We sell parts for fifth-scale model cars online, shipped one to a small parcel. We need a giant-scale steering servo, a position-controlled rotary drive with its own horn, under our brand.

1. At 6 V it must give 2.35 N m for short efforts, hold 0.8 N m steadily, and turn at 375 degrees a second unloaded. It must also work at 4.8 V.
2. It follows the usual receiver pulse, 1 to 2 ms at 50 Hz, through a keyed three-way plug at 2.54 mm pitch with the supply in the middle.
3. The horn must turn at least 80 degrees each way. Free play at the horn: 1 degree at most.
4. It hangs in existing trays with an opening of 66.5 x 30.5 mm and four rubber grommets, 6 mm at the neck, on 75 x 18 mm. It may be tipped in, lead first. The output axis must stand on the centre line, 18.2 mm from the middle of the opening.
5. Room is 45 mm below the lugs' seating face and 30 mm above it.
6. Push rods end in 1.5 mm wire. Owners want at least two arm lengths between 10 and 13 mm, and like to drill their own holes. The cars have a servo saver in the linkage.
7. Mass: under 150 g.
8. It works in splashes, mud and grit, from -5 to 40 °C.
9. A jammed steering must not burn it out.
10. Most returns are for stripped gears. An owner must reach them with ordinary cross-head screwdrivers, without soldering or disturbing wires.
11. After a 1 m drop in its parcel, nothing inside may have come loose.
12. Our name must be readable from above when the servo is fitted.
13. We expect to sell 20,000 a year.

**Design reasoning**

**What the rod does to the servo**

The torque sets the forces. On a 12.7 mm arm, 2.35 N m is a pull of 2350 / 12.7 = 185 N; on a 10.5 mm arm it is 224 N. These are the two rings of holes I choose, and the shorter arm loads the bearings and the case more. The servo saver keeps kerb strikes out of the gears, so I size for stall.

A motor that fits a 30 mm wide case gives millinewton metres. I take a brushed one, 22 mm across and 26 mm long: 14,000 rpm free and 17.5 mN m at stall. Lead, bridge and fuse leave about 16 mN m. With 92% per gear stage over four stages, 208:1 gives 0.016 x 208 x 0.72 = 2.4 N m. Free speed is 14,000 x 6 / 208.4 = 403 degrees a second, which leaves 7% for friction before it falls to 375.

**Fitting 208:1 into 66 mm**

Three stages would need 5.9:1 each. A 12-tooth last pinion of module 1 would then drive a wheel about 71 mm across, so I use four: 10:61, 12:48, 10:41 and 12:25. Their centres are 14.2, 15, 15 and 18 mm. Strung out in a line they make 62.2 mm, and 78 mm with the radii of the end gears, which is longer than the case. So the train folds back: gears 1 and 3 share one pin, and gear 2 turns above the motor.

Lying down, the motor would need a bevel or face gear to turn the corner. Upright, it drives spur gears directly, and its 26 mm fits below a deck whose underside is at 31.4 mm. But gear 2's pin then has to stand almost over the motor shaft. I carry it on a hollow tower that rises from the deck around the motor pinion, open on one side where gear 1 reaches in. Gear 2 becomes a bell over that tower, with its wheel at the mouth and its pinion on the crown.

The modules grow from 0.4 to 1 as the force does. The output mesh carries 2350 / 12.16 = 193 N. Metal gears would take more but add mass. I estimate root stresses at stall of 40, 44, 83 and 80 MPa from motor to output. Gear 1 is acetal, good for about 65; gears 2, 3 and the output gear are PA6-GF30, good for about 110 when moist. Those are static strengths at room temperature. Whether the teeth outlast repeated stalls in a warm case isn't shown: their fatigue must be worked out before release, and may call for wider or metal gears. The motor pinion is hobbed brass. The bores of gears 1 to 3 are reamed 0.03 mm over their hardened pins. At -5 °C an acetal bore of 2.5 mm closes by about 2.5 x 0.00011 x 25 = 0.007 mm, so it stays free.

**Holding the output shaft**

The rod pulls 7.6 mm above the middle of the upper bearing, and the bearings stand 14.65 mm apart. On the short arm the upper one takes 224 x 22.25 / 14.65 = 340 N, plus up to 27 N from the mesh. A plain bush at that load and a friction of 0.2 would eat 0.2 x 367 x 0.004 = 0.3 N m, so I buy two ball bearings, 8 x 14 x 3.5 mm. Their static rating is about 390 N, so stall on the short arm comes close to it. If a load test dents the races, the upper one needs a higher rating. The lower one sits inside the output gear and rides on a fixed boss of the deck. That saves height and leaves the middle free for the potentiometer, whose flatted shaft comes up through the boss into a slot under the gear. Four small ribs in the slot crush on the flats, so the feedback has no play.

That boss is plastic and takes most of the mesh force. Three ribs tie it to the walls, up to 0.9 mm under the gear.

**A case in three mouldings**

At 20,000 a year the case is injection moulded in PA6-GF30, with 0.6 degrees of draft on its walls and 3 outside the bottom cover. A clamshell with a separate gear plate would put one more fit between the motor and its gears. I make the deck part of the middle case: the motor's boss is a push fit there, and the same moulding holds the lower pin seats and the bearing boss. The top cover carries the upper seats, located by lips with 0.02 mm of play. Brass bushes line both ends of the middle pin and the top of the end pin.

The lugs belong to the top cover, beside the bearing that takes the rod. A 224 N pull across the case, 23.25 mm above the lugs, puts about 145 N on each grommet over the 18 mm pitch. At 4.5 mm from the wall that bends half a lug, 13.6 x 3.8 mm, to 145 x 4.5 / 32.7 = 20 MPa.

Nitrile frames lie in grooves in both seams, 1.5 mm high in a depth of 1.2. O-rings seal the shaft and all six case screws. The lead leaves through a nitrile grommet with a hole for each core. The horn screw's pilot hole is blind, so no water passes the shaft seal that way.

**Electronics and wires**

One board of 25.2 x 29.6 mm lies low beside the motor, with the pulse decoder, the error amplifier and a MOSFET bridge. After 2 seconds of stall the amplifier cuts the motor back to 1.45 A. A resettable fuse that holds 2.5 A sits in the motor's line against a short circuit. Stall draws 4.2 A, within the plug's 5 A peak. Two wires go to the motor and three to the potentiometer. All stay below the deck, and none crosses a moving joint.

**Building and opening it**

The motor, with its pinion pressed on, goes up from below and is screwed to the deck; the potentiometer follows. The board is soldered beside the case, then folded in with its slack wire and held by a dab of silicone on each ledge. The grommet seats in its notch. From above come the pins, gears 1 and 2, the output gear with its lower bearing, gear 3, the upper bearing and the seals. Then both covers close, and the label and horn go on last.

Four long screws run from the bottom cover through to the top cover. Two short ones hold the bottom cover to the middle case. An owner removes the horn and the four long screws and lifts the top cover: the gears are open, and the wiring stays shut below.

**Against the brief**

- Torque and speed: to be tested. I calculate 2.4 N m, and 403 degrees a second before free-running friction; the margin on torque is thin. At 4.8 V the same sums give about 1.9 N m and 322 degrees a second; that the amplifier runs there is to be tested too. After a long hold the hot copper's extra 0.6 ohm cuts the stall current at 6 V from 4.2 to 3.0 A, and the torque to 2.4 x 3.0 / 4.2 = 1.7 N m. The buyer must say whether that is enough from a hot motor.
- Holding 0.8 N m: to be tested. It takes 1.45 A, and the copper's 1.3 ohm grows to 1.9 ohm when hot, so 1.45² x 1.9 ohm = 4.0 W. At an assumed 25 K/W that is about 100 K, or 140 °C on a 40 °C day. That is too hot for a winding of class B (130 °C), and a tenth more K/W would use up class F (155 °C), so the motor has a class H winding (180 °C), which may cost more. The heating is still to be tested.
- Pulse and plug: the plug is met; the amplifier has yet to be built and tested.
- Travel: met mechanically, 95 degrees each way to the stops; the range that the amplifier commands is to be tested.
- Free play: to be tested. The teeth give about 0.5 degree, and with the play in the bores I expect 0.8.
- Tray: met in size. The case is 66 x 30 mm at the lugs, with 6 mm slots on 75 x 18 mm and the output axis 18.2 mm from the middle. The grommet's rubber tail stands 4.85 mm out of the end wall, so the servo is tipped in lead first. It then spans √(65.0² + 10.6²) = 65.9 mm of the 66.5, from over the grommet to the far bottom edge; a thick tray adds to that, so I need its thickness from the buyer.
- Room: met, 40.4 mm below the seating face and 25.8 mm above it, over the horn screw.
- Rods: met in size, 1.7 mm holes at 12.7 and 10.5 mm, with fine guide lines for drilling. Wire bears on the acetal with 224 / (1.5 x 2.4) = 62 MPa at the inner ring at stall, close to its limit of about 65. Heat and repeated pulls can use up the rest, so the horn must become thicker or of a stronger plastic. Until then, full-torque users should take the outer ring, at 51 MPa.
- Mass: met, 128 g.
- Splashes, mud and temperature: to be tested; I claim no ingress rating.
- Jam: to be tested. A fuse alone would not do: even one of 2 A carries that without end, and with hot copper 2² x 1.9 x 25 = 190 K means 230 °C on a 40 °C day. So the amplifier cuts the motor back to 1.45 A after 2 seconds, which takes room on the board. The winding then stays at the 140 °C of a steady hold. If it is that hot when the steering jams, it draws 3.0 A, and 3.0² x 1.9 = 17 W heats an assumed 4 g of copper by 11 K a second: 162 °C after the 2 seconds, within class H. At 70 °C, which a long hold may bring to the case, a 2 A fuse holds only about 1.3 A, so I take one of 2.5 A, which holds about 1.6 A there. It would not save the motor if the amplifier failed; that takes a thermal cut-out on the motor, which isn't in the model, and the buyer must say whether such a failure counts. The delay, how soon full current may return, and whether the fuse carries 1.45 A in the warm case, are to be tested.
- Gear access: met for screws and wires at the four plastic gears; the brass pinion comes out only with the motor and its wires. A question to the buyer: may this one gear be left to a workshop? How easily the tight horn and the upper bearing come off by hand is to be tested.
- Drop: to be tested. The motor is screwed in, and posts under the board stop it dropping off its ledges.
- Name: there is room on a label of 23.4 x 13.6 mm, clear of the horn; its print has yet to be drawn.

Two weak spots remain. The stops are rigid and there is no clutch, so running into one at full speed can strip teeth. The amplifier must brake short of them, or they need rubber buffers; neither is designed yet. And the ribs of the lower bearing's boss see an estimated 83 MPa at stall, which needs a load test on moist parts.

design.py (build123d, millimetres) builds the pieces and their assembly, and ends with product, the parts list, where each made piece names the folder of its shop programs. Its other words: bodies: what moves as one, the first standing still; joins: how the copies of a body hold; joints: a tree, each at 0 in the pose drawn; stops: copies that meet at the end of a range; couples: gears, screws, belts and cables; cables: drawn only; order: each copy with the way it comes from, and how far; show: about six seconds of the product at work; stands: false if it is held, hung or bolted down; mounted: what a wall, door or bench holds; yearly: how many are made in a year; spec: the ratings, loads, sizes and flows of such a product; drives: what moves each axis; tools: tool points with their payload. Part 1 of 2:

FILE: design.py
import math
from collections import namedtuple

from build123d import *

# x runs across the case, y from the motor end to the output end. The three case parts share the origin under the case's middle.

# Case
LENGTH, WIDTH, HEIGHT = 66, 30, 57.1
CORNER_R = 1.2
DRAFT = 0.6  # degrees; the case is widest under the lugs
Z_LOW_SEAM, Z_SEAM = 5.3, 36.7
SEAM_CHAMFER = 0.15
WALL, ROOF_WALL, DECK_WALL, ROOT_R = 1.7, 1.4, 1.7, 0.4
Z_DECK = 33.1
Z_UNDER_DECK = Z_DECK - DECK_WALL

# Roof, pads and output boss
Z_ROOF, ROOF_EDGE_R, ROOF_CREASE_R = 55.7, 0.8, 2
SLOPE_RUN, SLOPE_DROP = 12, 3.3
BEVEL_RUN, BEVEL_DROP = 4.5, 2.4
PAD_W, PAD_LEAN, PAD_EDGE_R, PAD_BLEND_R = 25.8, 10, 0.3, 0.3
LABEL_PAD_Y, LABEL_PAD_NOSE = (-24.5, 1.8), 40
BOSS_PAD_Y, BOSS_PAD_NOSE, Z_BOSS_PAD = (5.5, 30.2), 25, 56.5
PAD_ROOM_W, PAD_ROOM_Y, Z_PAD_ROOM = 22.6, (-20.6, 0.2), 55.3
BOSS_D, BOSS_TOP_D, BOSS_BLEND_R, Z_BOSS = 19.2, 16, 1.5, 59.7
LABEL_W, LABEL_L, LABEL_T, LABEL_R, LABEL_Y = 23.4, 13.6, 0.2, 0.5, -11.6
DIMPLE_D, DIMPLE_DEPTH, DIMPLE_Y = 3.2, 0.7, -0.6

# Lugs: the giant-scale servo tray, four grommets on 75 x 18
Z_LUG, LUG_T, LUG_SPAN, LUG_W, LUG_R = 40.4, 3.8, 83.4, 27.2, 0.6
SLOT_PITCH, SLOT_D, SLOT_MOUTH = (18, 75), 6, 3.5
RIB_W, RIB_H, RIB_NOSE = 3, 2.5, 2.4

# Seams and case screws
SEAL_W, SEAL_H, SEAL_EDGE, EYELET_R = 0.8, 1.5, 0.2, 1.9  # squeezed by a fifth
SEAL_LAND, GROOVE_DEPTH, RIM_WALL, RIM_POST_R = 0.6, 1.2, 2.45, 2.9  # each seal lies in a groove that is walled on both sides all round
LIP_H, LIP_PLAY, LEAD_IN = 1.8, 0.02, 0.3  # the lips' play at the seam, which the draft closes at their tips
GROOVE_INSET = WALL + LIP_PLAY
SEAL_ROOM = (GROOVE_INSET - SEAL_LAND - SEAL_W) / 2
REGISTER, REGISTERS_Y, REGISTERS_X = (1.6, 4), (-24.6, 7.2, 24.6), 6.5  # thickness and length of the lips that locate the top cover
LOW_RIM_WALL, LOW_LIP, LOW_LIPS_Y = 2.55, (1.1, 4), (-23, 12.7)
SCREW_X, SCREW_Y, SIDE_SCREW_Y = 12.1, 30.1, -9.2
CORNER_SCREWS = [(sx * SCREW_X, sy * SCREW_Y) for sy in (-1, 1) for sx in (-1, 1)]
SIDE_SCREWS = [(sx * SCREW_X, SIDE_SCREW_Y) for sx in (-1, 1)]
SCREW_D, SCREW_HEAD = 2, (4, 1.6)
SMALL_HEAD = (3.5, 1.3)  # side and potentiometer screws
CASE_SCREW_L, SIDE_SCREW_L, POT_SCREW_L, MOTOR_SCREW_L = 45, 8, 5, 4
CLEAR_D, CLEAR_MOUTH, PILOT_D, CASE_SCREW_GRIP = 2.2, 2.45, 0.8 * SCREW_D, 6.5  # the pilot's size is that at the middle of the grip
POST_R, Z_PILOT_END, SIDE_PILOT_DEPTH = 2.2, 50.5, 13
NOTCH_H, NOTCH_R, BOTTOM_DRAFT, BOTTOM_EDGE_R = 1.6, 2.5, 3, 0.6
SCREW_SEAL_CORD, SCREW_GLAND_D, SCREW_GLAND_H = 0.6, 2.95, 0.75  # squeezed by a fifth on the plain shank

# Gear train, greased: 208:1 in stub teeth with full-round roots. The wheel's profile shift is what the centre distance leaves.
# Root stress at stall: 40, 44, 83 and 80 MPa from the motor to the output, against 65 for acetal and 110 for moist PA6-GF30.
Stage = namedtuple("Stage", "module teeth pressure_angle centres shift tip_d clearance thinning")  # pairs are (pinion, wheel); twice the thinning is the backlash
STAGES = [
    Stage(0.4, (10, 61), 20, 14.2, 0.45, (5, 24.8), 0.12, 0.06),
    Stage(0.5, (12, 48), 20, 15, 0.35, (7, 24.7), 0.1, 0.05),
    Stage(0.6, (10, 41), 25, 15, 0.15, (7.1, 24.9), 0.12, 0.03),
    Stage(1, (12, 25), 25, 18, 0, (13.5, 25.7), 0.2, 0.03),
]
RATIOS = [stage.teeth[1] / stage.teeth[0] for stage in STAGES]
Y_OUT = 18.2
Y_MID = Y_OUT - STAGES[3].centres
Y_END = Y_MID - STAGES[2].centres
Y_MOTOR = Y_MID - STAGES[0].centres
THRUST_PLAY, END_PLAY, BORE_PLAY, PRESS = 0.05, 0.15, 0.03, 0.04  # under each gear, over each stack, in the reamed bores
WHEEL_GAP, TIP_ROOM = 0.6, 0.3  # between wheels that overlap (0.35 with all end play taken up), and round them
COLLAR_D, COLLAR_H = 4.4, 0.2  # thrust collars between gears 1 and 3
GEAR1_FACE, GEAR2_FACE, GEAR3_FACE, OUTPUT_FACE = 1.5, 3.5, 6.3, 7.3
Z_GEAR1 = Z_DECK + 0.35
Z_GEAR2 = Z_GEAR1 + GEAR1_FACE + WHEEL_GAP
Z_OUTPUT = Z_GEAR2 + GEAR2_FACE + WHEEL_GAP
Z_GEAR3, Z_GEAR3_WHEEL = Z_OUTPUT - COLLAR_H, Z_OUTPUT + OUTPUT_FACE + WHEEL_GAP
GEAR1_H = Z_GEAR3 - THRUST_PLAY - Z_GEAR1
GEAR2_H = Z_GEAR3_WHEEL + GEAR3_FACE + END_PLAY - Z_GEAR2
GEAR3_PINION_H = Z_GEAR3_WHEEL - Z_GEAR3
BELL_D, BELL_WALL = 13.2, 1.6
BELL_DEPTH = Z_GEAR3_WHEEL - WHEEL_GAP - BELL_WALL - Z_GEAR2
GEAR3_RIM_D, GEAR3_HUB_D, GEAR3_WEB, GEAR3_RIB_R = 18, 6.4, 2.4, 4.6
GEAR_RIB, GEAR_RIBS, WHEEL_RIM_D = 1.2, 6, 20
TRAVEL, TAB_T, TAB_H, STOP_T, STOP_R, STOP_GAP = 95, 4.2, 3.6, 3.8, (7.3, 10.5), 0.6  # degrees each way to the stops
PINION_FACE, Z_PINION, KNURL_D = 2.4, Z_DECK + 0.1, 2.03

# Pins, bushes and the tower over the motor pinion
MID_PIN_D, MID_PIN_L, END_PIN_D, END_PIN_L = 2.5, 23.8, 2, 15.8  # ISO 3096 needle rollers, whose length is h13
MID_PIN_FLOAT, END_PIN_FLOAT = 0.55, 0.2  # between the blind seats, over the longest pin
BUSH_D, MID_BUSH_L, END_BUSH_L, BUSH_BOSS_D, PIN_PLAY, EDGE_BREAK = 4.5, 3.5, 2, 7.5, 0.02, 0.3
Z_DECK_BUSH = Z_GEAR1 - THRUST_PLAY - MID_BUSH_L
Z_ROOF_BUSH = Z_DECK_BUSH + MID_PIN_L + MID_PIN_FLOAT - MID_BUSH_L
Z_END_BUSH = Z_GEAR2 + GEAR2_H + END_PLAY
Z_END_PIN = Z_END_BUSH + END_BUSH_L - END_PIN_FLOAT - END_PIN_L
TOWER_D, TOWER_NECK_D, Z_TOWER_BORE, Z_TOWER_STEP = 9.4, 5.8, 36.6, 38.4
Z_TOWER = Z_GEAR2 + BELL_DEPTH - THRUST_PLAY
WHEEL_ROOM_R = STAGES[0].tip_d[1] / 2 + TIP_ROOM

# Output shaft, ball bearings MR148 and shaft seal. The rings that turn are pressed; the lower one that stands is a push fit.
SHAFT_D, BEARING_D, BEARING_W, INNER_RING_D, OUTER_RING_BORE = 8, 14, 3.5, 9.8, 12.2
JOURNAL_PRESS, PUSH_PLAY, OUTPUT_FLOAT = 0.02, 0.01, 0.15
SEAT_ROOM, SEAT_FLATS = 0.1, 6  # the upper seat grips its ring on flats, which give by as much as the moulding scatters
SHOULDER_D, RELIEF_D = 9.2, 12.6
BOSS_RIB_W, BOSS_RIB_R, BOSS_RIB_GAP = (3.2, 1.4), 0.8, 0.9  # ribs of the lower bearing's boss: width at its axis and at the wall, root radius, room under the output gear
Z_UPPER_BEARING = Z_ROOF - ROOF_WALL
SHAFT_SEAL_CORD, SHAFT_GLAND_D, SHAFT_GLAND_H, SHAFT_HOLE = 1, 9.55, 1.25, 8.3  # squeezed by a fifth
SEAL_LAND_D, SEAL_LAND_L, SEAL_RAMP = 7.98, 1.5, 1.2  # a cone between the spline's teeth leads seal and bearing on
SPLINE_TEETH, SPLINE_D, SPLINE_ROOT_D, SPLINE_L, SPLINE_PRESS, SPLINE_DRAFT = 25, 7.7, 7, 4.1, 0.04, 1
SLOT_PLAY, SLOT_ROOF, CRUSH_RIB_D, CRUSH_RIB_PITCH, CRUSH = 0.3, 1.5, 0.5, 2, 0.04  # slot for the potentiometer's shaft

# Horn
HORN_D, HORN_T, HORN_EDGE_R, Z_HORN_FACE, HORN_TURN = 30, 2.5, 0.7, 64.9, 4.5
HORN_RIM_D, HORN_RIM_TOP_D, HORN_RIM_H, HORN_RIM_BLEND_R, HORN_WELL_D, HORN_WELL_DEPTH = 11, 8.8, 1.1, 0.8, 7.2, 0.4
HORN_HUB_D, HORN_HUB_H, HORN_FLOOR = 11.6, 2.2, 1
HORN_HOLE_D, HORN_HOLE_R, HORN_HOLES = 1.7, (12.7, 10.5), 8
GUIDE_R, GUIDE_W, GUIDE_DEPTH = (8.6, *HORN_HOLE_R), 0.2, 0.1
HORN_SCREW_D, HORN_SCREW_HEAD, HORN_SCREW_TURN = 3, (5.3, 1.7), 30
HORN_SCREW_L, HORN_PILOT_D, HORN_PILOT_DEPTH = 8, 0.8 * HORN_SCREW_D, 7.8
Z_HORN_SCREW = Z_HORN_FACE - HORN_WELL_DEPTH
GATE_STUB = 0.1  # the horn seats on the trimmed ring gate at the shaft's end
Z_SHAFT_END = Z_HORN_SCREW - HORN_FLOOR - GATE_STUB

# Motor and its pocket
MOTOR_D, MOTOR_L, MOTOR_BOSS_D, MOTOR_BOSS_H, MOTOR_SHAFT_D, MOTOR_SHAFT_L = 22, 26, 6.2, 1.5, 2, 4.4
MOTOR_SCREW_X, MOTOR_TAG_X, MOTOR_TAG_H, ARMATURE_D, ARMATURE_L = 7.5, 7, 2.6, 15, 19
POCKET_PLAY, POCKET_WALL, POCKET_RIB, POCKET_RIBS_Y, Z_POCKET = 0.2, 1.4, 1, Y_MOTOR - 4, 17
CORING_D, CORING_AT, CORING_DEPTH = 1.7, (11.6, SIDE_SCREW_Y + 0.3), 13.3  # over the side screws

# Potentiometer
POT_W, POT_H, POT_EAR_T, POT_SCREW_X, POT_BOSS_D, POT_BOSS_H = 13.6, 7.3, 0.8, 9, 4.2, 4.2
POT_BUSH_D, POT_BUSH_H, POT_SHAFT_D, POT_SHAFT_L, POT_FLATS, POT_FLAT_L = 6, 4, 4, 17, 2.5, 6  # the flats run on below the slot, so that the gear rests on its bearing alone
POT_TAG_PITCH, POT_TAG_Y, POT_TAG_DROP = 3, 7.6, 7.5

# Amplifier board and the centres of its wire pads, from the board's middle
BOARD_W, BOARD_L, BOARD_T, BOARD_R, BOARD_Y, Z_BOARD = 25.2, 29.6, 1.2, 1, 12.7, 12.4
LEDGES, LEDGE_X, LEDGE_T, POST_GAP = (BOARD_Y - 13.4, BOARD_Y + 13.4), 11.2, 1.6, 0.4
LEAD_PITCH, LEAD_PADS_Y, MOTOR_PADS_X, MOTOR_PADS_Y, POT_PITCH, POT_PADS_Y = 4.6, -1.7, 8.6, -12.8, 3.6, 13

# Lead, grommet and plug
CORE_D, MOTOR_WIRE_D, POT_WIRE_D = 1.5, 1.3, 0.8
GROMMET_W, GROMMET_H, GROMMET_FLANGE, GROMMET_TAIL, GROMMET_SQUEEZE = 8.4, 4, 1.3, 3.5, 0.3
GROMMET_HOLE, GROMMET_PITCH, GROMMET_FUNNEL = 1.3, 2.2, (1.8, 1)  # each core is gripped and sealed in a hole of its own
Z_LEAD = Z_LOW_SEAM + GROMMET_H / 2
PLUG_W, PLUG_L, PLUG_T, PLUG_PITCH, PLUG_AT = 7.9, 14, 2.7, 2.54, (-23, 12)  # Futaba J plug
LEAD_BEND_R, LEAD_LOOP_X = 10, -50

LOW = (Align.CENTER, Align.CENTER, Align.MIN)
HIGH = (Align.CENTER, Align.CENTER, Align.MAX)


def level(z):
    return Plane.XY.offset(z)


def slant(height, angle=DRAFT):
    return height * math.tan(math.radians(angle))


def polar(radius, angle):
    return radius * math.cos(math.radians(angle)), radius * math.sin(math.radians(angle))


def half_size(z, inset=0.0):
    """Half the width and half the length of the case at a height."""
    inset += slant(abs(Z_LUG - z))
    return WIDTH / 2 - inset, LENGTH / 2 - inset


def outline(z, inset=0.0, at=None):
    """The case's plan at height z, drawn at that height or at another."""
    x, y = half_size(z, inset)
    with BuildSketch(level(z if at is None else at)) as plan:
        RectangleRounded(2 * x, 2 * y, max(CORNER_R - inset - slant(abs(Z_LUG - z)), 0.3))
    return plan.sketch


def room(z, inset, screws, at=None, post_r=POST_R):
    """The plan inside the walls at a seam, with a post standing in from the wall round each screw."""
    x, y = half_size(z, inset)
    with BuildSketch(level(z if at is None else at)) as plan:
        Rectangle(2 * x, 2 * y)
        for sx, sy in screws:
            corner = abs(sy) == SCREW_Y
            with Locations((sx + math.copysign(post_r, sx), sy + corner * math.copysign(post_r, sy))):
                if corner:
                    RectangleRounded(4 * post_r, 4 * post_r, post_r, mode=Mode.SUBTRACT)
                else:
                    SlotOverall(4 * post_r, 2 * post_r, mode=Mode.SUBTRACT)
    return plan.sketch


def hollow(z, end, screws, inset=WALL, post_r=POST_R):
    """The room that a core leaves from a seam up or down to end, with its draft."""
    lean = slant(abs(end - z))
    with BuildPart() as core:
        loft([room(z, inset, screws, post_r=post_r), room(z, inset + lean, screws, at=end, post_r=post_r + lean)], ruled=True)
    return core.part


def eased(part, z):
    """A core with the edges of its end at z rounded, so that the floor it forms has no notch."""
    return part.fillet(ROOT_R, part.edges().filter_by_position(Axis.Z, z - 0.01, z + 0.01))


def roof_profile(under=0.0):
    """The top cover's side view: the long slope over the motor, the flat, and the bevel at the output end."""
    end, z = LENGTH / 2, Z_ROOF - under
    with BuildSketch(Plane.YZ) as side:
        Polygon((-end - SLOPE_RUN, 0), (end + BEVEL_RUN, 0), (end + BEVEL_RUN, z - 2 * BEVEL_DROP), (end - BEVEL_RUN, z),
                (SLOPE_RUN - end, z), (-end - SLOPE_RUN, z - 2 * SLOPE_DROP), align=None)
    return side.sketch


def roof_pad(span, top, front, back):
    """A raised pad with leaning sides; front and back are the angles of its ends from the upright."""
    depth = 4
    with BuildPart() as pad:
        with BuildSketch(level(top)), Locations((0, sum(span) / 2)):
            Rectangle(PAD_W, span[1] - span[0])
        foot = span[0] - slant(depth, front), span[1] + slant(depth, back)
        with BuildSketch(level(top - depth)), Locations((0, sum(foot) / 2)):
            Rectangle(PAD_W + 2 * slant(depth, PAD_LEAN), foot[1] - foot[0])
        loft(ruled=True)
        fillet(pad.edges().filter_by_position(Axis.Z, top - depth + 1, top), PAD_EDGE_R)
    return pad.part


def involute(angle):
    return math.tan(angle) - angle


def gear_outline(stage, wheel, toward, z=0.0):
    """Involute teeth with one round arc at each root. A pinion turns a tooth, a wheel a gap, to its mate in the direction toward."""
    count, pressure = stage.teeth[wheel], math.radians(stage.pressure_angle)
    working = math.acos(stage.module * sum(stage.teeth) / 2 * math.cos(pressure) / stage.centres)
    both_shifts = (involute(working) - involute(pressure)) * sum(stage.teeth) / (2 * math.tan(pressure))
    shift = both_shifts - stage.shift if wheel else stage.shift
    base_r, tip_r = stage.module * count / 2 * math.cos(pressure), stage.tip_d[wheel] / 2
    root_r = stage.centres - stage.tip_d[not wheel] / 2 - stage.clearance
    step, base_half = 360 / count, (math.pi / 2 + 2 * shift * math.tan(pressure) - stage.thinning / stage.module) / count + involute(pressure)

    def unwound(radius):
        """The length of the string that draws the involute, at a radius."""
        return math.sqrt(max(radius ** 2 - base_r ** 2, 0))

    def flank(string, middle, side):
        return polar(math.hypot(base_r, string), middle + side * math.degrees(base_half - involute(math.atan(string / base_r))))

    # The root's arc touches both flanks of its gap.
    round_r = 0.0
    for _ in range(20):
        round_r = (round_r + base_r * (math.pi / count - base_half + involute(math.atan(unwound(root_r + round_r) / base_r)))) / 2
    foot = max(unwound(root_r + round_r) - round_r, 0)
    strings = [math.sqrt(foot ** 2 + (unwound(tip_r) ** 2 - foot ** 2) * k / 4) for k in range(5)]
    with BuildSketch(level(z)) as teeth:
        edges = []
        for k in range(count):
            middle = toward + (k + 0.5 * wheel) * step
            rising = [flank(string, middle, -1) for string in strings]
            falling = [flank(string, middle, 1) for string in reversed(strings)]
            root = [falling[-1], polar(root_r, middle + step / 2), flank(foot, middle + step, -1)]
            edges += [Edge.make_spline(rising), Edge.make_line(rising[-1], falling[0]), Edge.make_spline(falling), Edge.make_three_point_arc(*root)]
        make_face(edges)
    return teeth.sketch


def spline(z, length, turn=0.0, tight=0.0):
    """The output spline, from z up; it widens a little from the shaft's end down."""
    step = 360 / SPLINE_TEETH
    corners = ((SPLINE_ROOT_D, -0.42), (SPLINE_D, -0.1), (SPLINE_D, 0.1), (SPLINE_ROOT_D, 0.42))
    with BuildPart() as teeth:
        for rise in (0, length):
            grow = slant(length - rise, SPLINE_DRAFT) - tight / 2
            with BuildSketch(level(z + rise)):
                Polygon(*[polar(d / 2 * (1 + 2 * grow / SPLINE_D), turn + (k + share) * step) for k in range(SPLINE_TEETH) for d, share in corners], align=None)
        loft(ruled=True)
    return teeth.part


def cored_hole(d, depth, up=True):
    """A deep hole that is d across at its mouth, which opens upward or downward, with its draft."""
    ends = (d / 2 - slant(depth), d / 2)
    with BuildPart() as hole:
        Cone(*(ends if up else ends[::-1]), depth, align=HIGH if up else LOW)
    return hole.part


def pilot_mouth(pilot_d, reach, grip):
    """The mouth of a cored pilot hole that has its size at the middle of the grip of a screw that reaches so far in."""
    return pilot_d + 2 * slant(reach - grip / 2)


def lead_in(d, up=True, size=LEAD_IN):
    """The chamfer at the mouth of a hole that opens upward or downward."""
    small, large = d / 2 - size, d / 2 + size
    with BuildPart() as mouth:
        Cone(*((small, large) if up else (large, small)), 2 * size, align=HIGH if up else LOW)
    return mouth.part


def pin_bore(pin_d, length):
    """A gear's running bore from z = 0 up, chamfered at both ends."""
    with BuildPart() as bore:
        Cylinder((pin_d + BORE_PLAY) / 2, length, align=LOW)
        add(lead_in(pin_d + BORE_PLAY, up=False))
        with Locations((0, 0, length)):
            add(lead_in(pin_d + BORE_PLAY))
    return bore.part


def make_top_cover():
    z_ceiling = Z_ROOF - ROOF_WALL
    with BuildPart() as inside:
        add(hollow(Z_SEAM, Z_ROOF, CORNER_SCREWS))
        extrude(roof_profile(ROOF_WALL), WIDTH, both=True, mode=Mode.INTERSECT)
        fillet([e for e in inside.edges() if min(v.Z for v in e.vertices()) > Z_LUG], ROOT_R)
        with Locations((0, Y_OUT, Z_SEAM)):
            wheel_room, rise = STAGES[3].tip_d[1] / 2 + TIP_ROOM - 0.05, Z_GEAR3_WHEEL - Z_SEAM
            Cone(wheel_room + slant(rise), wheel_room, rise, align=LOW)
        with BuildSketch(level(z_ceiling)):
            with Locations((0, sum(PAD_ROOM_Y) / 2)):
                RectangleRounded(PAD_ROOM_W, PAD_ROOM_Y[1] - PAD_ROOM_Y[0], 1.5)
        extrude(amount=Z_PAD_ROOM - z_ceiling, taper=PAD_LEAN)
    with BuildPart() as cover:
        extrude(outline(Z_LUG), HEIGHT - Z_LUG, taper=DRAFT)
        extrude(roof_profile(), WIDTH, both=True, mode=Mode.INTERSECT)
        fillet(cover.edges().filter_by(Axis.X).group_by(Axis.Z)[-1], ROOF_CREASE_R)
        roof_edges = cover.edges().filter_by_position(Axis.Z, Z_ROOF - 2 * SLOPE_DROP, Z_ROOF + 1)
        fillet([e for e in roof_edges if abs(e.center().X) > 1 or abs(e.center().Y) > LENGTH / 2 - 1], ROOF_EDGE_R)
        extrude(outline(Z_LUG), Z_SEAM - Z_LUG, taper=DRAFT)
        chamfer(cover.edges().group_by(Axis.Z)[0], SEAM_CHAMFER)
        for pad in (roof_pad(LABEL_PAD_Y, HEIGHT, LABEL_PAD_NOSE, PAD_LEAN), roof_pad(BOSS_PAD_Y, Z_BOSS_PAD, PAD_LEAN, BOSS_PAD_NOSE)):
            add(pad)
            fillet(cover.edges(Select.NEW), PAD_BLEND_R)
        with Locations((0, Y_OUT, Z_BOSS_PAD)):
            Cone(BOSS_D / 2, BOSS_TOP_D / 2, Z_BOSS - Z_BOSS_PAD, align=LOW)
        fillet(cover.edges().group_by(Axis.Z)[-1], ROOF_EDGE_R)
        fillet([e for e in cover.edges().filter_by(GeomType.CIRCLE) if abs(e.radius - BOSS_D / 2) < 0.01], BOSS_BLEND_R)
        # Lugs with keyhole slots, and their ribs
        z_rib, tip = Z_LUG + LUG_T, LUG_SPAN / 2 - 0.2
        with BuildSketch(level(Z_LUG)):
            RectangleRounded(LUG_W, LUG_SPAN, LUG_R)
        extrude(amount=LUG_T, taper=DRAFT)
        with Locations((0, 0, Z_LUG)), GridLocations(*SLOT_PITCH, 2, 2):
            Cone(SLOT_D / 2, SLOT_D / 2 + slant(LUG_T), LUG_T, align=LOW, mode=Mode.SUBTRACT)
        with BuildSketch(level(z_rib)), GridLocations(SLOT_PITCH[0], LUG_SPAN, 2, 2):
            Rectangle(SLOT_MOUTH, LUG_SPAN - SLOT_PITCH[1])
        extrude(amount=-LUG_T, taper=DRAFT, mode=Mode.SUBTRACT)
        fillet([e for e in cover.edges() if abs(e.center().Y) > tip and abs(e.center().X) < LUG_W / 2 - 2 * LUG_R and abs(e.tangent_at().Z) > 0.9], LUG_R / 2)
        with BuildSketch(Plane.YZ):
            Polygon((-tip, z_rib), (tip, z_rib), (tip - RIB_NOSE, z_rib + RIB_H), (RIB_NOSE - tip, z_rib + RIB_H), align=None)
        extrude(amount=RIB_W / 2, both=True)
        roots = cover.edges().filter_by_position(Axis.Z, z_rib - 0.01, z_rib + 0.01).filter_by(Axis.X)
        fillet([e for e in roots if abs(e.center().Y) < LENGTH / 2], LUG_R / 2)
        # Label recess and the dimple beside it
        with BuildSketch(level(HEIGHT)), Locations((0, LABEL_Y)):
            RectangleRounded(LABEL_W + 0.3, LABEL_L + 0.3, LABEL_R)
        extrude(amount=-LABEL_T, mode=Mode.SUBTRACT)
        with Locations((0, DIMPLE_Y, HEIGHT)):
            Cone(DIMPLE_D / 2 - DIMPLE_DEPTH / 2, DIMPLE_D / 2, DIMPLE_DEPTH, align=HIGH, mode=Mode.SUBTRACT)
        with Locations((0, DIMPLE_Y, HEIGHT - DIMPLE_DEPTH)):
            Cone(DIMPLE_D / 5, DIMPLE_D / 10, DIMPLE_DEPTH / 2, align=LOW)
        # Gear room, with the two stops for the output gear's tab
        add(inside.part, mode=Mode.SUBTRACT)
        with BuildSketch(level(z_ceiling)):
            for side in (-1, 1):
                with Locations(Location((0, Y_OUT), 90 + side * TRAVEL)), Locations((STOP_R[0], side * (TAB_T + STOP_T) / 2)):
                    Rectangle(WIDTH / 2 - WALL / 2 - STOP_R[0], STOP_T + 2 * slant(z_ceiling - Z_OUTPUT - OUTPUT_FACE), align=(Align.MIN, Align.CENTER))
        extrude(amount=Z_OUTPUT + OUTPUT_FACE + STOP_GAP - z_ceiling, taper=DRAFT)
        # Bosses and seats of the pin bushes
        for y, z, length in ((Y_MID, Z_ROOF_BUSH, MID_BUSH_L), (Y_END, Z_END_BUSH, END_BUSH_L)):
            with Locations((0, y, z + END_PLAY)):
                Cone(BUSH_BOSS_D / 2, BUSH_BOSS_D / 2 + 0.1, Z_PAD_ROOM - z, align=LOW)
                Cylinder((BUSH_D - PRESS) / 2, length - END_PLAY, align=LOW, mode=Mode.SUBTRACT)
                add(lead_in(BUSH_D - PRESS, up=False), mode=Mode.SUBTRACT)
        # Upper bearing seat, seal gland and shaft hole
        with BuildSketch(level(Z_UPPER_BEARING)), Locations((0, Y_OUT)):
            Circle((BEARING_D + SEAT_ROOM) / 2)
            RegularPolygon((BEARING_D - PRESS) / 2, SEAT_FLATS, major_radius=False, mode=Mode.INTERSECT)
        extrude(amount=BEARING_W + OUTPUT_FLOAT, mode=Mode.SUBTRACT)
        with Locations((0, Y_OUT, Z_UPPER_BEARING)):
            add(lead_in(BEARING_D + SEAT_ROOM, up=False), mode=Mode.SUBTRACT)
            Cylinder(SHAFT_GLAND_D / 2, BEARING_W + SHAFT_GLAND_H, align=LOW, mode=Mode.SUBTRACT)
            Cylinder(SHAFT_HOLE / 2, Z_BOSS - Z_UPPER_BEARING, align=LOW, mode=Mode.SUBTRACT)
        with Locations((0, Y_OUT, Z_UPPER_BEARING + BEARING_W + OUTPUT_FLOAT)):
            add(lead_in(SHAFT_GLAND_D, up=False), mode=Mode.SUBTRACT)
        # Pilot holes of the case screws
        reach = NOTCH_H + CASE_SCREW_L - Z_SEAM
        with Locations(*[(x, y, Z_SEAM) for x, y in CORNER_SCREWS]):
            add(cored_hole(pilot_mouth(PILOT_D, reach, CASE_SCREW_GRIP), Z_PILOT_END - Z_SEAM, up=False), mode=Mode.SUBTRACT)
            add(cored_hole(CLEAR_D, reach - CASE_SCREW_GRIP, up=False), mode=Mode.SUBTRACT)
    return cover.part


def lips(z, foot, size, sides, ends=()):
    """Tabs that stand up inside the mating part of a seam: along both sides (at y), and at the ends (at x, side). Their outer faces are upright."""
    thickness, length = size
    x, y = half_size(z, GROOVE_INSET)
    with BuildPart() as tabs:
        with BuildSketch(level(foot)):
            with Locations(*[(side * x, along) for side in (-1, 1) for along in sides]):
                Rectangle(2 * thickness, length)
            for across, side in ends:
                with Locations((across, side * y)):
                    Rectangle(length, 2 * thickness)
        extrude(amount=z + LIP_H - foot, taper=DRAFT)
        extrude(outline(z, GROOVE_INSET, at=foot), z + LIP_H - foot, mode=Mode.INTERSECT)
        top = tabs.edges().group_by(Axis.Z)[-1]
        chamfer([e for e in top if abs(e.center().X) > x - thickness / 4 or abs(e.center().Y) > y - thickness / 4], LEAD_IN)
    return tabs.part


def groove(z, screws):
    """The plan of a seam's groove, which widens round each screw for the seal's eyelet."""
    with BuildSketch(level(z)) as plan:
        add(outline(z, SEAL_LAND, at=0))
        add(room(z, GROOVE_INSET, screws, at=0, post_r=EYELET_R + SEAL_ROOM), mode=Mode.SUBTRACT)
    return plan.sketch


def make_middle_case():
    z_groove, z_boss = Z_SEAM - GROOVE_DEPTH, Z_OUTPUT + BEARING_W - 0.1
    bore, pocket_h = (MOTOR_D + POCKET_PLAY) / 2, Z_UNDER_DECK - Z_POCKET
    with BuildPart() as wheel_room:
        with Locations((0, 0, Z_DECK)):
            Cone(WHEEL_ROOM_R, WHEEL_ROOM_R + slant(Z_TOWER - Z_DECK), Z_TOWER - Z_DECK, align=LOW)
    with BuildPart() as tower:
        with Locations((0, Y_END, Z_DECK)):
            Cone(TOWER_D / 2, TOWER_D / 2 - 0.1, Z_TOWER_STEP - Z_DECK, align=LOW)
            Cone(TOWER_NECK_D / 2, TOWER_NECK_D / 2 - 0.2, Z_TOWER - Z_DECK, align=LOW)
        with Locations((0, Y_MID)):
            add(wheel_room.part, mode=Mode.SUBTRACT)
    # The motor's pocket: a thin arc from one side screw's post to the other, and three ribs
    with BuildPart() as pocket:
        with Locations((0, Y_MOTOR, Z_POCKET)):
            Cone(bore + POCKET_WALL, bore + POCKET_WALL + slant(pocket_h), pocket_h, align=LOW)
        split(bisect_by=Plane.XZ.offset(-SIDE_SCREW_Y), keep=Keep.BOTTOM)
        with BuildSketch(level(Z_UNDER_DECK)):
            with Locations((0, POCKET_RIBS_Y)):
                Rectangle(WIDTH - WALL * 1.5, POCKET_RIB + 2 * slant(pocket_h))
            with Locations((0, POCKET_RIBS_Y)):
                Rectangle(POCKET_RIB + 2 * slant(pocket_h), LENGTH / 2 - WALL * 0.75 + POCKET_RIBS_Y, align=(Align.CENTER, Align.MAX))
        extrude(amount=-pocket_h, taper=DRAFT)
    with BuildPart() as case:
        extrude(outline(Z_SEAM), Z_LOW_SEAM - Z_SEAM, taper=DRAFT)
        chamfer(case.edges().group_by(Axis.Z)[0] + case.edges().group_by(Axis.Z)[-1], SEAM_CHAMFER)
        # Under the deck: the room, the motor pocket, the board's ledges and the boss of the pin bush
        add(eased(hollow(Z_LOW_SEAM, Z_UNDER_DECK, CORNER_SCREWS + SIDE_SCREWS), Z_UNDER_DECK), mode=Mode.SUBTRACT)
        add(pocket.part)
        with BuildSketch(level(Z_UNDER_DECK)), Locations(*[(side * (LEDGE_X + 1.2), y) for side in (-1, 1) for y in LEDGES]):
            Rectangle(2.8, LEDGE_T)
        extrude(amount=Z_BOARD + BOARD_T - Z_UNDER_DECK, taper=DRAFT)
        with Locations((0, Y_MID, Z_UNDER_DECK)):
            Cylinder(BUSH_BOSS_D / 2, Z_UNDER_DECK - Z_DECK_BUSH + 1.2, align=HIGH)
        with Locations((0, Y_MOTOR, Z_UNDER_DECK)):
            depth = Z_UNDER_DECK - Z_LOW_SEAM
            Cone(bore + slant(depth), bore, depth, align=HIGH, mode=Mode.SUBTRACT)
        # Over the deck: the gear well with room for the first two wheels, the lips, and the seal's groove
        add(hollow(Z_SEAM, Z_DECK, CORNER_SCREWS, RIM_WALL, RIM_POST_R), mode=Mode.SUBTRACT)
        add(lips(Z_SEAM, Z_DECK, REGISTER, REGISTERS_Y, [(across, side) for across in (-REGISTERS_X, REGISTERS_X) for side in (-1, 1)]))
        with Locations((0, Y_MID), (0, Y_END)):
            add(wheel_room.part, mode=Mode.SUBTRACT)
        extrude(groove(Z_SEAM, CORNER_SCREWS), -GROOVE_DEPTH, mode=Mode.SUBTRACT)
        # The tower carries the end pin over the motor pinion, and is open toward gear 1. The motor's boss is a push fit in its foot, which sets the first mesh.
        add(tower.part)
        with Locations((0, Y_MOTOR, Z_UNDER_DECK)):
            Cylinder((MOTOR_BOSS_D + PUSH_PLAY) / 2, DECK_WALL, align=LOW, mode=Mode.SUBTRACT)
            add(lead_in(MOTOR_BOSS_D + PUSH_PLAY, up=False), mode=Mode.SUBTRACT)
            with GridLocations(2 * MOTOR_SCREW_X, 0, 2, 1):
                Cylinder(CLEAR_D / 2, DECK_WALL, align=LOW, mode=Mode.SUBTRACT)
        with Locations((0, Y_MOTOR, Z_DECK)):
            add(cored_hole(MOTOR_BOSS_D + PUSH_PLAY, Z_TOWER_BORE - Z_DECK, up=False), mode=Mode.SUBTRACT)
        with Locations((0, Y_END, Z_TOWER)):
            Cylinder((END_PIN_D + PIN_PLAY) / 2, Z_TOWER - Z_END_PIN, align=HIGH, mode=Mode.SUBTRACT)
            add(lead_in(END_PIN_D + PIN_PLAY, size=0.2), mode=Mode.SUBTRACT)
        with Locations((0, Y_MID, Z_DECK)):
            Cylinder((BUSH_D - PRESS) / 2, Z_DECK - Z_DECK_BUSH, align=HIGH, mode=Mode.SUBTRACT)
            add(lead_in(BUSH_D - PRESS), mode=Mode.SUBTRACT)
        # Boss of the lower bearing, ribbed to the walls through the bosses of the potentiometer's screws
        with Locations((0, Y_OUT, Z_DECK)):
            Cone(SHOULDER_D / 2 + 0.4, SHOULDER_D / 2, Z_OUTPUT - Z_DECK, align=LOW)
            Cylinder((SHAFT_D - PUSH_PLAY) / 2, z_boss - Z_DECK, align=LOW)
            with GridLocations(2 * POT_SCREW_X, 0, 2, 1):
                Cone(POT_BOSS_D / 2 + 0.1, POT_BOSS_D / 2, POT_BOSS_H, align=LOW)
        chamfer(case.edges().filter_by_position(Axis.Z, z_boss - 0.01, z_boss + 0.01), LEAD_IN)
        x_wall, y_wall = half_size(Z_SEAM, (GROOVE_INSET + RIM_WALL) / 2)
        with BuildSketch(level(Z_DECK)), Locations((0, Y_OUT)):
            root, tip = (width / 2 for width in BOSS_RIB_W)
            for turn, reach in ((-90, x_wall), (0, y_wall - Y_OUT), (90, x_wall)):
                Polygon((-root, 0), (root, 0), (tip, reach), (-tip, reach), rotation=turn, align=None)
        extrude(amount=Z_OUTPUT - BOSS_RIB_GAP - Z_DECK, taper=DRAFT)
        fillet([e for e in case.edges(Select.NEW) if e.center().Z > Z_DECK + 1 and math.hypot(e.center().X, e.center().Y - Y_OUT) < SHOULDER_D / 2 + 0.5], BOSS_RIB_R)
        with Locations((0, Y_OUT, Z_UNDER_DECK)):
            Cone(POT_SHAFT_D / 2 + 0.35, POT_SHAFT_D / 2 + 0.2, z_boss - Z_UNDER_DECK, align=LOW, mode=Mode.SUBTRACT)
            Cylinder((POT_BUSH_D + POCKET_PLAY) / 2, POT_BUSH_H + 0.3, align=LOW, mode=Mode.SUBTRACT)
            add(lead_in(POT_BUSH_D + POCKET_PLAY, up=False), mode=Mode.SUBTRACT)
            with GridLocations(2 * POT_SCREW_X, 0, 2, 1):
                Cylinder(PILOT_D / 2, POT_SCREW_L, align=LOW, mode=Mode.SUBTRACT)
                add(lead_in(PILOT_D, up=False), mode=Mode.SUBTRACT)
        # Screw holes and the grommet's notch
        with Locations(*[(x, y, Z_LOW_SEAM) for x, y in CORNER_SCREWS]):
            add(cored_hole(CLEAR_MOUTH, (z_groove - Z_LOW_SEAM) / 2, up=False), mode=Mode.SUBTRACT)
        with Locations(*[(x, y, z_groove) for x, y in CORNER_SCREWS]):
            add(cored_hole(CLEAR_MOUTH, (z_groove - Z_LOW_SEAM) / 2), mode=Mode.SUBTRACT)
        with Locations(*[(side * CORING_AT[0], CORING_AT[1], Z_DECK) for side in (-1, 1)]):
            add(cored_hole(CORING_D, CORING_DEPTH), mode=Mode.SUBTRACT)
        reach = NOTCH_H + SIDE_SCREW_L - Z_LOW_SEAM
        mouth = pilot_mouth(PILOT_D, reach, reach)
        with Locations(*[(x, y, Z_LOW_SEAM) for x, y in SIDE_SCREWS]):
            add(cored_hole(mouth, SIDE_PILOT_DEPTH, up=False), mode=Mode.SUBTRACT)
            add(lead_in(mouth, up=False, size=0.2), mode=Mode.SUBTRACT)
        extrude(grommet_section(0, LENGTH / 2, Z_LOW_SEAM), 2 * WALL, mode=Mode.SUBTRACT)
    return case.part


def grommet_section(grow, y, z=0.0):
    """The arch of the lead's notch, grown on its sides and top; it faces -y."""
    with BuildSketch(Plane.XZ.offset(-y)) as arch:
        with Locations((0, z)):
            Trapezoid(GROMMET_W + 2 * grow, GROMMET_H + grow, 88, align=(Align.CENTER, Align.MIN))
        fillet(arch.vertices().group_by(Axis.Y)[-1], 1 + grow)
    return arch.sketch


def make_bottom_cover():
    z_groove = Z_LOW_SEAM - GROOVE_DEPTH
    screws = CORNER_SCREWS + SIDE_SCREWS
    with BuildPart() as rim:
        extrude(outline(Z_LOW_SEAM), NOTCH_H - Z_LOW_SEAM, taper=BOTTOM_DRAFT)
        fillet(rim.edges().group_by(Axis.Z)[0], BOTTOM_EDGE_R)
    with BuildPart() as cover:
        extrude(outline(Z_LOW_SEAM), -Z_LOW_SEAM, taper=BOTTOM_DRAFT)
        fillet(cover.edges().group_by(Axis.Z)[0], BOTTOM_EDGE_R)
        # Notches for the screw heads
        with BuildSketch():
            Rectangle(WIDTH + 2, LENGTH + 2)
            add(room(Z_LUG, 0, screws, at=0, post_r=NOTCH_R), mode=Mode.SUBTRACT)
        extrude(amount=NOTCH_H + BOTTOM_EDGE_R, mode=Mode.SUBTRACT)
        add(rim.part)
        chamfer(cover.edges().group_by(Axis.Z)[-1], SEAM_CHAMFER)
        # The tray, the lips, the seal's groove, and the posts that keep the board from dropping off its ledges
        add(eased(hollow(Z_LOW_SEAM, WALL, screws, LOW_RIM_WALL, NOTCH_R + 0.9), WALL), mode=Mode.SUBTRACT)
        with Locations((0, Y_MOTOR, Z_LOW_SEAM)):
            Cylinder(MOTOR_D / 2 - ROOT_R, ROOT_R, align=HIGH, mode=Mode.SUBTRACT)
        add(lips(Z_LOW_SEAM, WALL, LOW_LIP, LOW_LIPS_Y, [(0, -1)]))
        extrude(groove(Z_LOW_SEAM, screws), -GROOVE_DEPTH, mode=Mode.SUBTRACT)
        with BuildSketch(level(WALL)), Locations(*[(side * (LEDGE_X + 0.2), y) for side in (-1, 1) for y in LEDGES]):
            Rectangle(2.2, LEDGE_T)
        extrude(amount=Z_BOARD - POST_GAP - WALL, taper=DRAFT)
        with Locations(*[(x, y, NOTCH_H) for x, y in screws]):
            Cylinder(CLEAR_D / 2, z_groove - NOTCH_H, align=LOW, mode=Mode.SUBTRACT)
            Cylinder(SCREW_GLAND_D / 2, SCREW_GLAND_H, align=LOW, mode=Mode.SUBTRACT)
    return cover.part


def seam_seal(z, screws):
    """A frame with an eyelet for each screw. Its edges are broken, so that it drops into its groove and fills 83% of it when squeezed."""
    rims = []
    with BuildPart() as seal:
        with BuildSketch():
            add(outline(z, SEAL_LAND + SEAL_ROOM, at=0))
            add(room(z, SEAL_LAND + SEAL_ROOM + SEAL_W, screws, at=0, post_r=EYELET_R), mode=Mode.SUBTRACT)
            with Locations(*screws):
                Circle(CLEAR_D / 2, mode=Mode.SUBTRACT)
        extrude(amount=SEAL_H)
        for face in seal.faces().filter_by(Axis.Z):
            rims += [e for wire in face.wires() if len(wire.edges()) > 1 for e in wire.edges()]
        chamfer(rims, SEAL_EDGE)
    return seal.part


def make_upper_seal():
    return seam_seal(Z_SEAM, CORNER_SCREWS)


def make_lower_seal():
    return seam_seal(Z_LOW_SEAM, CORNER_SCREWS + SIDE_SCREWS)


def lead_holes(y):
    with BuildSketch(Plane.XZ.offset(-y)) as holes, Locations((0, GROMMET_H / 2)), GridLocations(GROMMET_PITCH, 0, 3, 1):
        Circle(GROMMET_HOLE / 2)
    return holes.sketch


def make_grommet():
    """Its origin is under the middle of the wall that it straddles. The cores are threaded in by the funnels in its tail."""
    gap = WALL / 2 + 0.05
    tail = gap + GROMMET_FLANGE + GROMMET_TAIL
    with BuildPart() as grommet:
        extrude(grommet_section(GROMMET_SQUEEZE, gap), 2 * gap)
        extrude(grommet_section(GROMMET_FLANGE, -gap), GROMMET_FLANGE)
        extrude(grommet_section(GROMMET_FLANGE, gap), -GROMMET_FLANGE)
        extrude(grommet_section(-GROMMET_SQUEEZE, gap + GROMMET_FLANGE), -GROMMET_TAIL)
        extrude(lead_holes(0), tail, both=True, mode=Mode.SUBTRACT)
        with Locations(Plane.XZ.offset(-tail)), Locations((0, GROMMET_H / 2)), GridLocations(GROMMET_PITCH, 0, 3, 1):
            Cone(GROMMET_FUNNEL[0] / 2, GROMMET_HOLE / 2, GROMMET_FUNNEL[1], align=LOW, mode=Mode.SUBTRACT)
    return grommet.part


def make_label():
    with BuildPart() as label:
        with BuildSketch():
            RectangleRounded(LABEL_W, LABEL_L, LABEL_R)
        extrude(amount=LABEL_T)
    return label.part


def make_pinion():
    with BuildPart() as pinion:
        extrude(gear_outline(STAGES[0], False, 90), PINION_FACE)
        Cylinder(MOTOR_SHAFT_D / 2, PINION_FACE, align=LOW, mode=Mode.SUBTRACT)
        add(lead_in(MOTOR_SHAFT_D, up=False, size=EDGE_BREAK), mode=Mode.SUBTRACT)
    return pinion.part


def make_first_gear():
    with BuildPart() as gear:
        extrude(gear_outline(STAGES[0], True, -90), GEAR1_FACE)
        with BuildSketch():
            Circle(WHEEL_RIM_D / 2)
            Circle(BUSH_BOSS_D / 2, mode=Mode.SUBTRACT)
        extrude(amount=GEAR1_FACE / 5, mode=Mode.SUBTRACT)
        fillet(gear.edges().filter_by(GeomType.CIRCLE).filter_by_position(Axis.Z, GEAR1_FACE / 5 - 0.01, GEAR1_FACE / 5 + 0.01), ROOT_R / 2)
        extrude(gear_outline(STAGES[1], False, -90, GEAR1_FACE), GEAR1_H - COLLAR_H - GEAR1_FACE)
        with Locations((0, 0, GEAR1_H)):
            Cylinder(COLLAR_D / 2, COLLAR_H, align=HIGH)
        add(pin_bore(MID_PIN_D, GEAR1_H), mode=Mode.SUBTRACT)
    return gear.part


def make_second_gear():
    """A bell over the tower, with the wheel at its mouth and the pinion on its crown."""
    crown = BELL_DEPTH + BELL_WALL
    with BuildPart() as gear:
        extrude(gear_outline(STAGES[1], True, 90), GEAR2_FACE)
        with BuildSketch():
            Circle(WHEEL_RIM_D / 2)
            Circle(BELL_D / 2, mode=Mode.SUBTRACT)
        extrude(amount=GEAR2_FACE - BELL_WALL, mode=Mode.SUBTRACT)
        with Locations((0, 0, GEAR2_FACE)):
            Cone(BELL_D / 2, BELL_D / 2 - 0.2, crown - GEAR2_FACE, align=LOW)
        fillet(gear.edges().group_by(Axis.Z)[-1], 1)
        Cone(BELL_D / 2 - BELL_WALL + 0.1, BELL_D / 2 - BELL_WALL - 0.2, BELL_DEPTH, align=LOW, mode=Mode.SUBTRACT)
        fillet([e for e in gear.edges().filter_by(GeomType.CIRCLE) if e.is_closed and 0.1 < e.center().Z < BELL_DEPTH + 0.1], ROOT_R)
        extrude(gear_outline(STAGES[2], False, 90, crown), GEAR2_H - crown)
        with Locations((0, 0, BELL_DEPTH)):
            add(pin_bore(END_PIN_D, GEAR2_H - BELL_DEPTH), mode=Mode.SUBTRACT)
    return gear.part


def make_third_gear():
    top, hub_top, web_top = GEAR3_PINION_H + GEAR3_FACE, Z_ROOF_BUSH - END_PLAY - Z_GEAR3, GEAR3_PINION_H + GEAR3_WEB
    with BuildPart() as gear:
        Cylinder(COLLAR_D / 2, COLLAR_H, align=LOW)
        extrude(gear_outline(STAGES[3], False, 90, COLLAR_H), GEAR3_PINION_H - COLLAR_H)
        extrude(gear_outline(STAGES[2], True, -90, GEAR3_PINION_H), GEAR3_FACE)
        with Locations((0, 0, web_top)):
            Cone(GEAR3_RIM_D / 2 - 0.1, GEAR3_RIM_D / 2, top - web_top, align=LOW, mode=Mode.SUBTRACT)
            Cylinder(GEAR3_HUB_D / 2, hub_top - web_top, align=LOW)
        fillet(gear.edges().filter_by_position(Axis.Z, web_top - 0.01, web_top + 0.01), ROOT_R)
        with BuildSketch(level(web_top)), PolarLocations(GEAR3_RIB_R, GEAR_RIBS):
            Rectangle(GEAR3_RIM_D / 2 + 0.5 - GEAR3_RIB_R, GEAR_RIB, align=(Align.MIN, Align.CENTER))
        extrude(amount=top - web_top - 0.4, taper=DRAFT)
        add(pin_bore(MID_PIN_D, hub_top), mode=Mode.SUBTRACT)
    return gear.part


def make_output_gear():
    shoulder, end = Z_UPPER_BEARING - Z_OUTPUT, Z_SHAFT_END - Z_OUTPUT
    slot_mouth, slot_top = BEARING_W + 0.4, end - HORN_PILOT_DEPTH - SLOT_ROOF
    with BuildPart() as gear:
        extrude(gear_outline(STAGES[3], True, -90), OUTPUT_FACE)
        # Shaft, journal and spline
        with Locations((0, 0, OUTPUT_FACE)):
            Cone(SHOULDER_D / 2 + 0.3, SHOULDER_D / 2, shoulder - OUTPUT_FACE, align=LOW)
        fillet([e for e in gear.edges().filter_by(GeomType.CIRCLE) if e.is_closed and abs(e.center().Z - OUTPUT_FACE) < 0.01], ROOT_R)
        with BuildSketch(Plane.XZ):
            journal, land = (SHAFT_D + JOURNAL_PRESS) / 2, shoulder + BEARING_W + SEAL_LAND_L
            Polygon((0, shoulder), (journal, shoulder), (journal, shoulder + BEARING_W - LEAD_IN), (SEAL_LAND_D / 2, shoulder + BEARING_W),
                    (SEAL_LAND_D / 2 - slant(SEAL_LAND_L), land), (SPLINE_ROOT_D / 2, land + SEAL_RAMP), (0, land + SEAL_RAMP), align=None)
        revolve(axis=Axis.Z)
        add(spline(end - SPLINE_L, SPLINE_L, HORN_TURN))
        with BuildSketch(Plane.XZ):
            r = SPLINE_ROOT_D / 2 - 0.15
            Polygon((r, end), (r + 1, end - 1), (r + 1, end), align=None)
        revolve(axis=Axis.Z, mode=Mode.SUBTRACT)
        # Stop tab, rooted in both the wheel and the shaft
        with BuildSketch(level(OUTPUT_FACE)):
            Rectangle(TAB_T, STOP_R[1], align=(Align.CENTER, Align.MIN))
        extrude(amount=TAB_H, taper=DRAFT)
        # Seat of the lower bearing
        Cylinder((BEARING_D - PRESS) / 2, BEARING_W, align=LOW, mode=Mode.SUBTRACT)
        add(lead_in(BEARING_D - PRESS, up=False), mode=Mode.SUBTRACT)
        Cylinder(RELIEF_D / 2, slot_mouth, align=LOW, mode=Mode.SUBTRACT)
        # Slot for the potentiometer's shaft; four ribs crush on its flats and leave it no backlash
        with BuildSketch(level(slot_mouth)):
            Rectangle(POT_SHAFT_D + SLOT_PLAY, POT_FLATS + SLOT_PLAY)
        extrude(amount=slot_top - slot_mouth, taper=DRAFT, mode=Mode.SUBTRACT)
        grip = Z_UNDER_DECK + POT_SHAFT_L - Z_OUTPUT - slot_mouth
        with Locations((0, 0, slot_mouth)), GridLocations(CRUSH_RIB_PITCH, POT_FLATS + CRUSH_RIB_D + 2 * (slant(grip) - CRUSH), 2, 2):
            Cone(CRUSH_RIB_D / 2, CRUSH_RIB_D / 2 + slant(slot_top - slot_mouth), slot_top - slot_mouth, align=LOW)
        # The horn screw's pilot hole is blind, so that no water passes the shaft seal by it
        with Locations((0, 0, end)):
            reach = HORN_SCREW_L - HORN_FLOOR - GATE_STUB
            mouth = pilot_mouth(HORN_PILOT_D, reach, reach)
            add(cored_hole(mouth, HORN_PILOT_DEPTH), mode=Mode.SUBTRACT)
            add(lead_in(mouth), mode=Mode.SUBTRACT)
    return gear.part

def make_horn():
    """Its origin is the middle of its face."""
    socket_top, hub_bottom = -HORN_WELL_DEPTH - HORN_FLOOR, -HORN_T - HORN_HUB_H
    with BuildPart() as horn:
        Cylinder(HORN_D / 2, HORN_T, align=HIGH)
        fillet(horn.edges().filter_by(GeomType.CIRCLE), HORN_EDGE_R)
        Cone(HORN_RIM_D / 2, HORN_RIM_TOP_D / 2, HORN_RIM_H, align=LOW)
        fillet([e for e in horn.edges().filter_by(GeomType.CIRCLE) if abs(e.radius - HORN_RIM_D / 2) < 0.01], HORN_RIM_BLEND_R)
        # Rings and rays to drill further holes by
        with BuildSketch():
            for radius in sorted(GUIDE_R, reverse=True):
                Circle(radius + GUIDE_W / 2)
                Circle(radius - GUIDE_W / 2, mode=Mode.SUBTRACT)
            with PolarLocations(HORN_RIM_D / 2 + HORN_RIM_BLEND_R / 2, 2 * HORN_HOLES):
                Rectangle((HORN_D - HORN_RIM_D) / 2, GUIDE_W, align=(Align.MIN, Align.CENTER))
        extrude(amount=-GUIDE_DEPTH, mode=Mode.SUBTRACT)
        for row, radius in enumerate(HORN_HOLE_R):
            with PolarLocations(radius, HORN_HOLES, start_angle=row * 180 / HORN_HOLES):
                Cylinder(HORN_HOLE_D / 2, HORN_T, align=HIGH, mode=Mode.SUBTRACT)
        # Well for the screw, and the splined hub
        with Locations((0, 0, -HORN_WELL_DEPTH)):
            Cone(HORN_WELL_D / 2 - 0.3, HORN_WELL_D / 2, HORN_WELL_DEPTH + HORN_RIM_H, align=LOW, mode=Mode.SUBTRACT)
        fillet(horn.edges().group_by(Axis.Z)[-1], 0.3)
        with Locations((0, 0, hub_bottom)):
            Cone(HORN_HUB_D / 2 - 0.2, HORN_HUB_D / 2, HORN_HUB_H, align=LOW)
            Cylinder(HORN_SCREW_D / 2 + 0.1, -hub_bottom, align=LOW, mode=Mode.SUBTRACT)
        fillet([e for e in horn.edges().filter_by(GeomType.CIRCLE) if abs(e.radius - HORN_HUB_D / 2) < 0.01], 2 * ROOT_R)
        add(spline(hub_bottom, socket_top - hub_bottom, tight=SPLINE_PRESS), mode=Mode.SUBTRACT)
        with Locations((0, 0, hub_bottom)):
            add(lead_in(SPLINE_D - 0.3, up=False), mode=Mode.SUBTRACT)
    return horn.part


def bush(pin_d, length):
    """Knurled outside; the pin enters at the top."""
    with BuildPart() as ring:
        Cylinder(BUSH_D / 2, length, align=LOW)
        Cylinder((pin_d + PIN_PLAY) / 2, length, align=LOW, mode=Mode.SUBTRACT)
        rims = ring.edges().filter_by(GeomType.CIRCLE)
        chamfer([e for e in rims if e.radius > pin_d * 0.6 or e.center().Z > length / 2], EDGE_BREAK)
    return ring.part


def make_middle_bush():
    return bush(MID_PIN_D, MID_BUSH_L)


def make_end_bush():
    return bush(END_PIN_D, END_BUSH_L)


def make_board():
    with BuildPart() as board:
        with BuildSketch():
            RectangleRounded(BOARD_W, BOARD_L, BOARD_R)
        extrude(amount=BOARD_T)
    return board.part


# Bought parts

def make_pin(d, length):
    with BuildPart() as pin:
        Cylinder(d / 2, length, align=LOW)
        chamfer(pin.edges().filter_by(GeomType.CIRCLE), d / 10)
    return pin.part


def make_screw(d, length, head_d, head_h):
    """A pan head with a cross recess."""
    with BuildPart() as screw:
        with BuildSketch(Plane.XZ):
            with BuildLine():
                Polyline((head_d / 2, 0.6 * head_h), (head_d / 2, 0), (d / 2, 0), (d / 2, d / 4 - length), (d / 3, -length), (0, -length), (0, head_h), (head_d / 5, head_h))
                TangentArc((head_d / 5, head_h), (head_d / 2, 0.6 * head_h), tangent=(1, 0))
            make_face()
        revolve(axis=Axis.Z)
        for plane in (Plane.XZ, Plane.YZ):
            with BuildSketch(plane):
                Polygon((-0.38 * head_d, head_h), (-0.1 * head_d, 0.15 * head_h), (0.1 * head_d, 0.15 * head_h), (0.38 * head_d, head_h), align=None)
            extrude(amount=0.08 * head_d, both=True, mode=Mode.SUBTRACT)
        with Locations((0, 0, head_h)):
            Cone(0.06 * head_d, 0.19 * head_d, 0.85 * head_h, align=HIGH, mode=Mode.SUBTRACT)
    return screw.part


def make_o_ring(bore, cord):
    with BuildPart() as ring:
        Torus((bore + cord) / 2, cord / 2)
    return ring.part


def make_inner_ring():
    with BuildPart() as ring:
        Cylinder(INNER_RING_D / 2, BEARING_W, align=LOW)
        Cylinder(SHAFT_D / 2, BEARING_W, align=LOW, mode=Mode.SUBTRACT)
    return ring.part


def make_outer_ring():
    """With the balls and cage, which lie a little under its faces."""
    with BuildPart() as ring:
        Cylinder(BEARING_D / 2, BEARING_W, align=LOW)
        with Locations((0, 0, 0), (0, 0, BEARING_W)):
            Cylinder(OUTER_RING_BORE / 2, 0.5, mode=Mode.SUBTRACT)
        Cylinder(INNER_RING_D / 2 + 0.02, BEARING_W, align=LOW, mode=Mode.SUBTRACT)
    return ring.part


def make_motor():
    """Can, magnets and brush cap; the mounting face is at z = 0."""
    with BuildPart() as motor:
        Cylinder(MOTOR_D / 2, MOTOR_L, align=HIGH)
        fillet(motor.edges().filter_by(GeomType.CIRCLE), 0.8)
        Cylinder(MOTOR_BOSS_D / 2, MOTOR_BOSS_H, align=LOW)
        with Locations((0, 0, -MOTOR_L)):
            Cylinder(MOTOR_BOSS_D / 2, MOTOR_BOSS_H, align=HIGH)
            with GridLocations(2 * MOTOR_TAG_X, 0, 2, 1):
                Box(0.4, 2, MOTOR_TAG_H, align=HIGH)
        with Locations((0, 0, -MOTOR_L / 2)):
            Cylinder(ARMATURE_D / 2 + 0.3, ARMATURE_L + 0.4, mode=Mode.SUBTRACT)
        with Locations((0, 0, -MOTOR_L)):
            Cylinder(MOTOR_SHAFT_D / 2 + 0.01, MOTOR_L + MOTOR_BOSS_H, align=LOW, mode=Mode.SUBTRACT)
        with GridLocations(2 * MOTOR_SCREW_X, 0, 2, 1):
            Cylinder(SCREW_D / 2, 2.9, align=HIGH, mode=Mode.SUBTRACT)
    return motor.part


def make_armature():
    with BuildPart() as rotor:
        with BuildSketch(level(-MOTOR_L / 2)):
            Circle(ARMATURE_D / 2)
            with PolarLocations(ARMATURE_D / 2, 3):
                Rectangle(ARMATURE_D / 2, 1.5, mode=Mode.SUBTRACT)
        extrude(amount=ARMATURE_L / 2, both=True)
        with Locations((0, 0, MOTOR_SHAFT_L)):
            Cylinder(MOTOR_SHAFT_D / 2, MOTOR_SHAFT_L + MOTOR_L - 0.1, align=HIGH)
        chamfer(rotor.edges().group_by(Axis.Z)[-1], 0.2)
        # The knurl that grips the pinion
        with Locations((0, 0, Z_PINION - Z_UNDER_DECK)):
            Cylinder(KNURL_D / 2, PINION_FACE - 0.2, align=LOW)
    return rotor.part


def make_potentiometer():
    """The face with its two ears is at z = 0."""
    with BuildPart() as pot:
        with BuildSketch():
            RectangleRounded(POT_W, POT_W, 2)
        extrude(amount=-POT_H)
        with BuildSketch():
            SlotCenterToCenter(2 * POT_SCREW_X, 5)
            with GridLocations(2 * POT_SCREW_X, 0, 2, 1):
                Circle(CLEAR_D / 2, mode=Mode.SUBTRACT)
        extrude(amount=-POT_EAR_T)
        Cylinder(POT_BUSH_D / 2, POT_BUSH_H, align=LOW)
        chamfer(pot.edges().group_by(Axis.Z)[-1], LEAD_IN)
        with Locations((0, POT_TAG_Y, -POT_H / 2)), GridLocations(POT_TAG_PITCH, 0, 3, 1):
            Box(1.2, POT_TAG_Y - POT_W / 2 + 0.5, 0.4, align=(Align.CENTER, Align.MAX, Align.MAX))
            Box(1.2, 0.4, POT_TAG_DROP - POT_H / 2, align=HIGH)
        with Locations((0, 0, 2 - POT_H)):
            Cylinder(POT_SHAFT_D / 2 + 0.02, POT_H + POT_BUSH_H, align=LOW, mode=Mode.SUBTRACT)
            Cylinder(POT_W / 2 - 1.2, 2, align=LOW, mode=Mode.SUBTRACT)
    return pot.part


def make_potentiometer_shaft():
    with BuildPart() as shaft:
        with Locations((0, 0, 2.05 - POT_H)):
            Cylinder(POT_W / 2 - 1.5, 1.9, align=LOW)
            Cylinder(POT_SHAFT_D / 2, POT_SHAFT_L + POT_H - 2.05, align=LOW)
        with Locations((0, 0, POT_SHAFT_L)), GridLocations(0, POT_FLATS + POT_SHAFT_D, 1, 2):
            Box(POT_SHAFT_D, POT_SHAFT_D, POT_FLAT_L, align=HIGH, mode=Mode.SUBTRACT)
        chamfer(shaft.edges().group_by(Axis.Z)[-1], LEAD_IN)
    return shaft.part
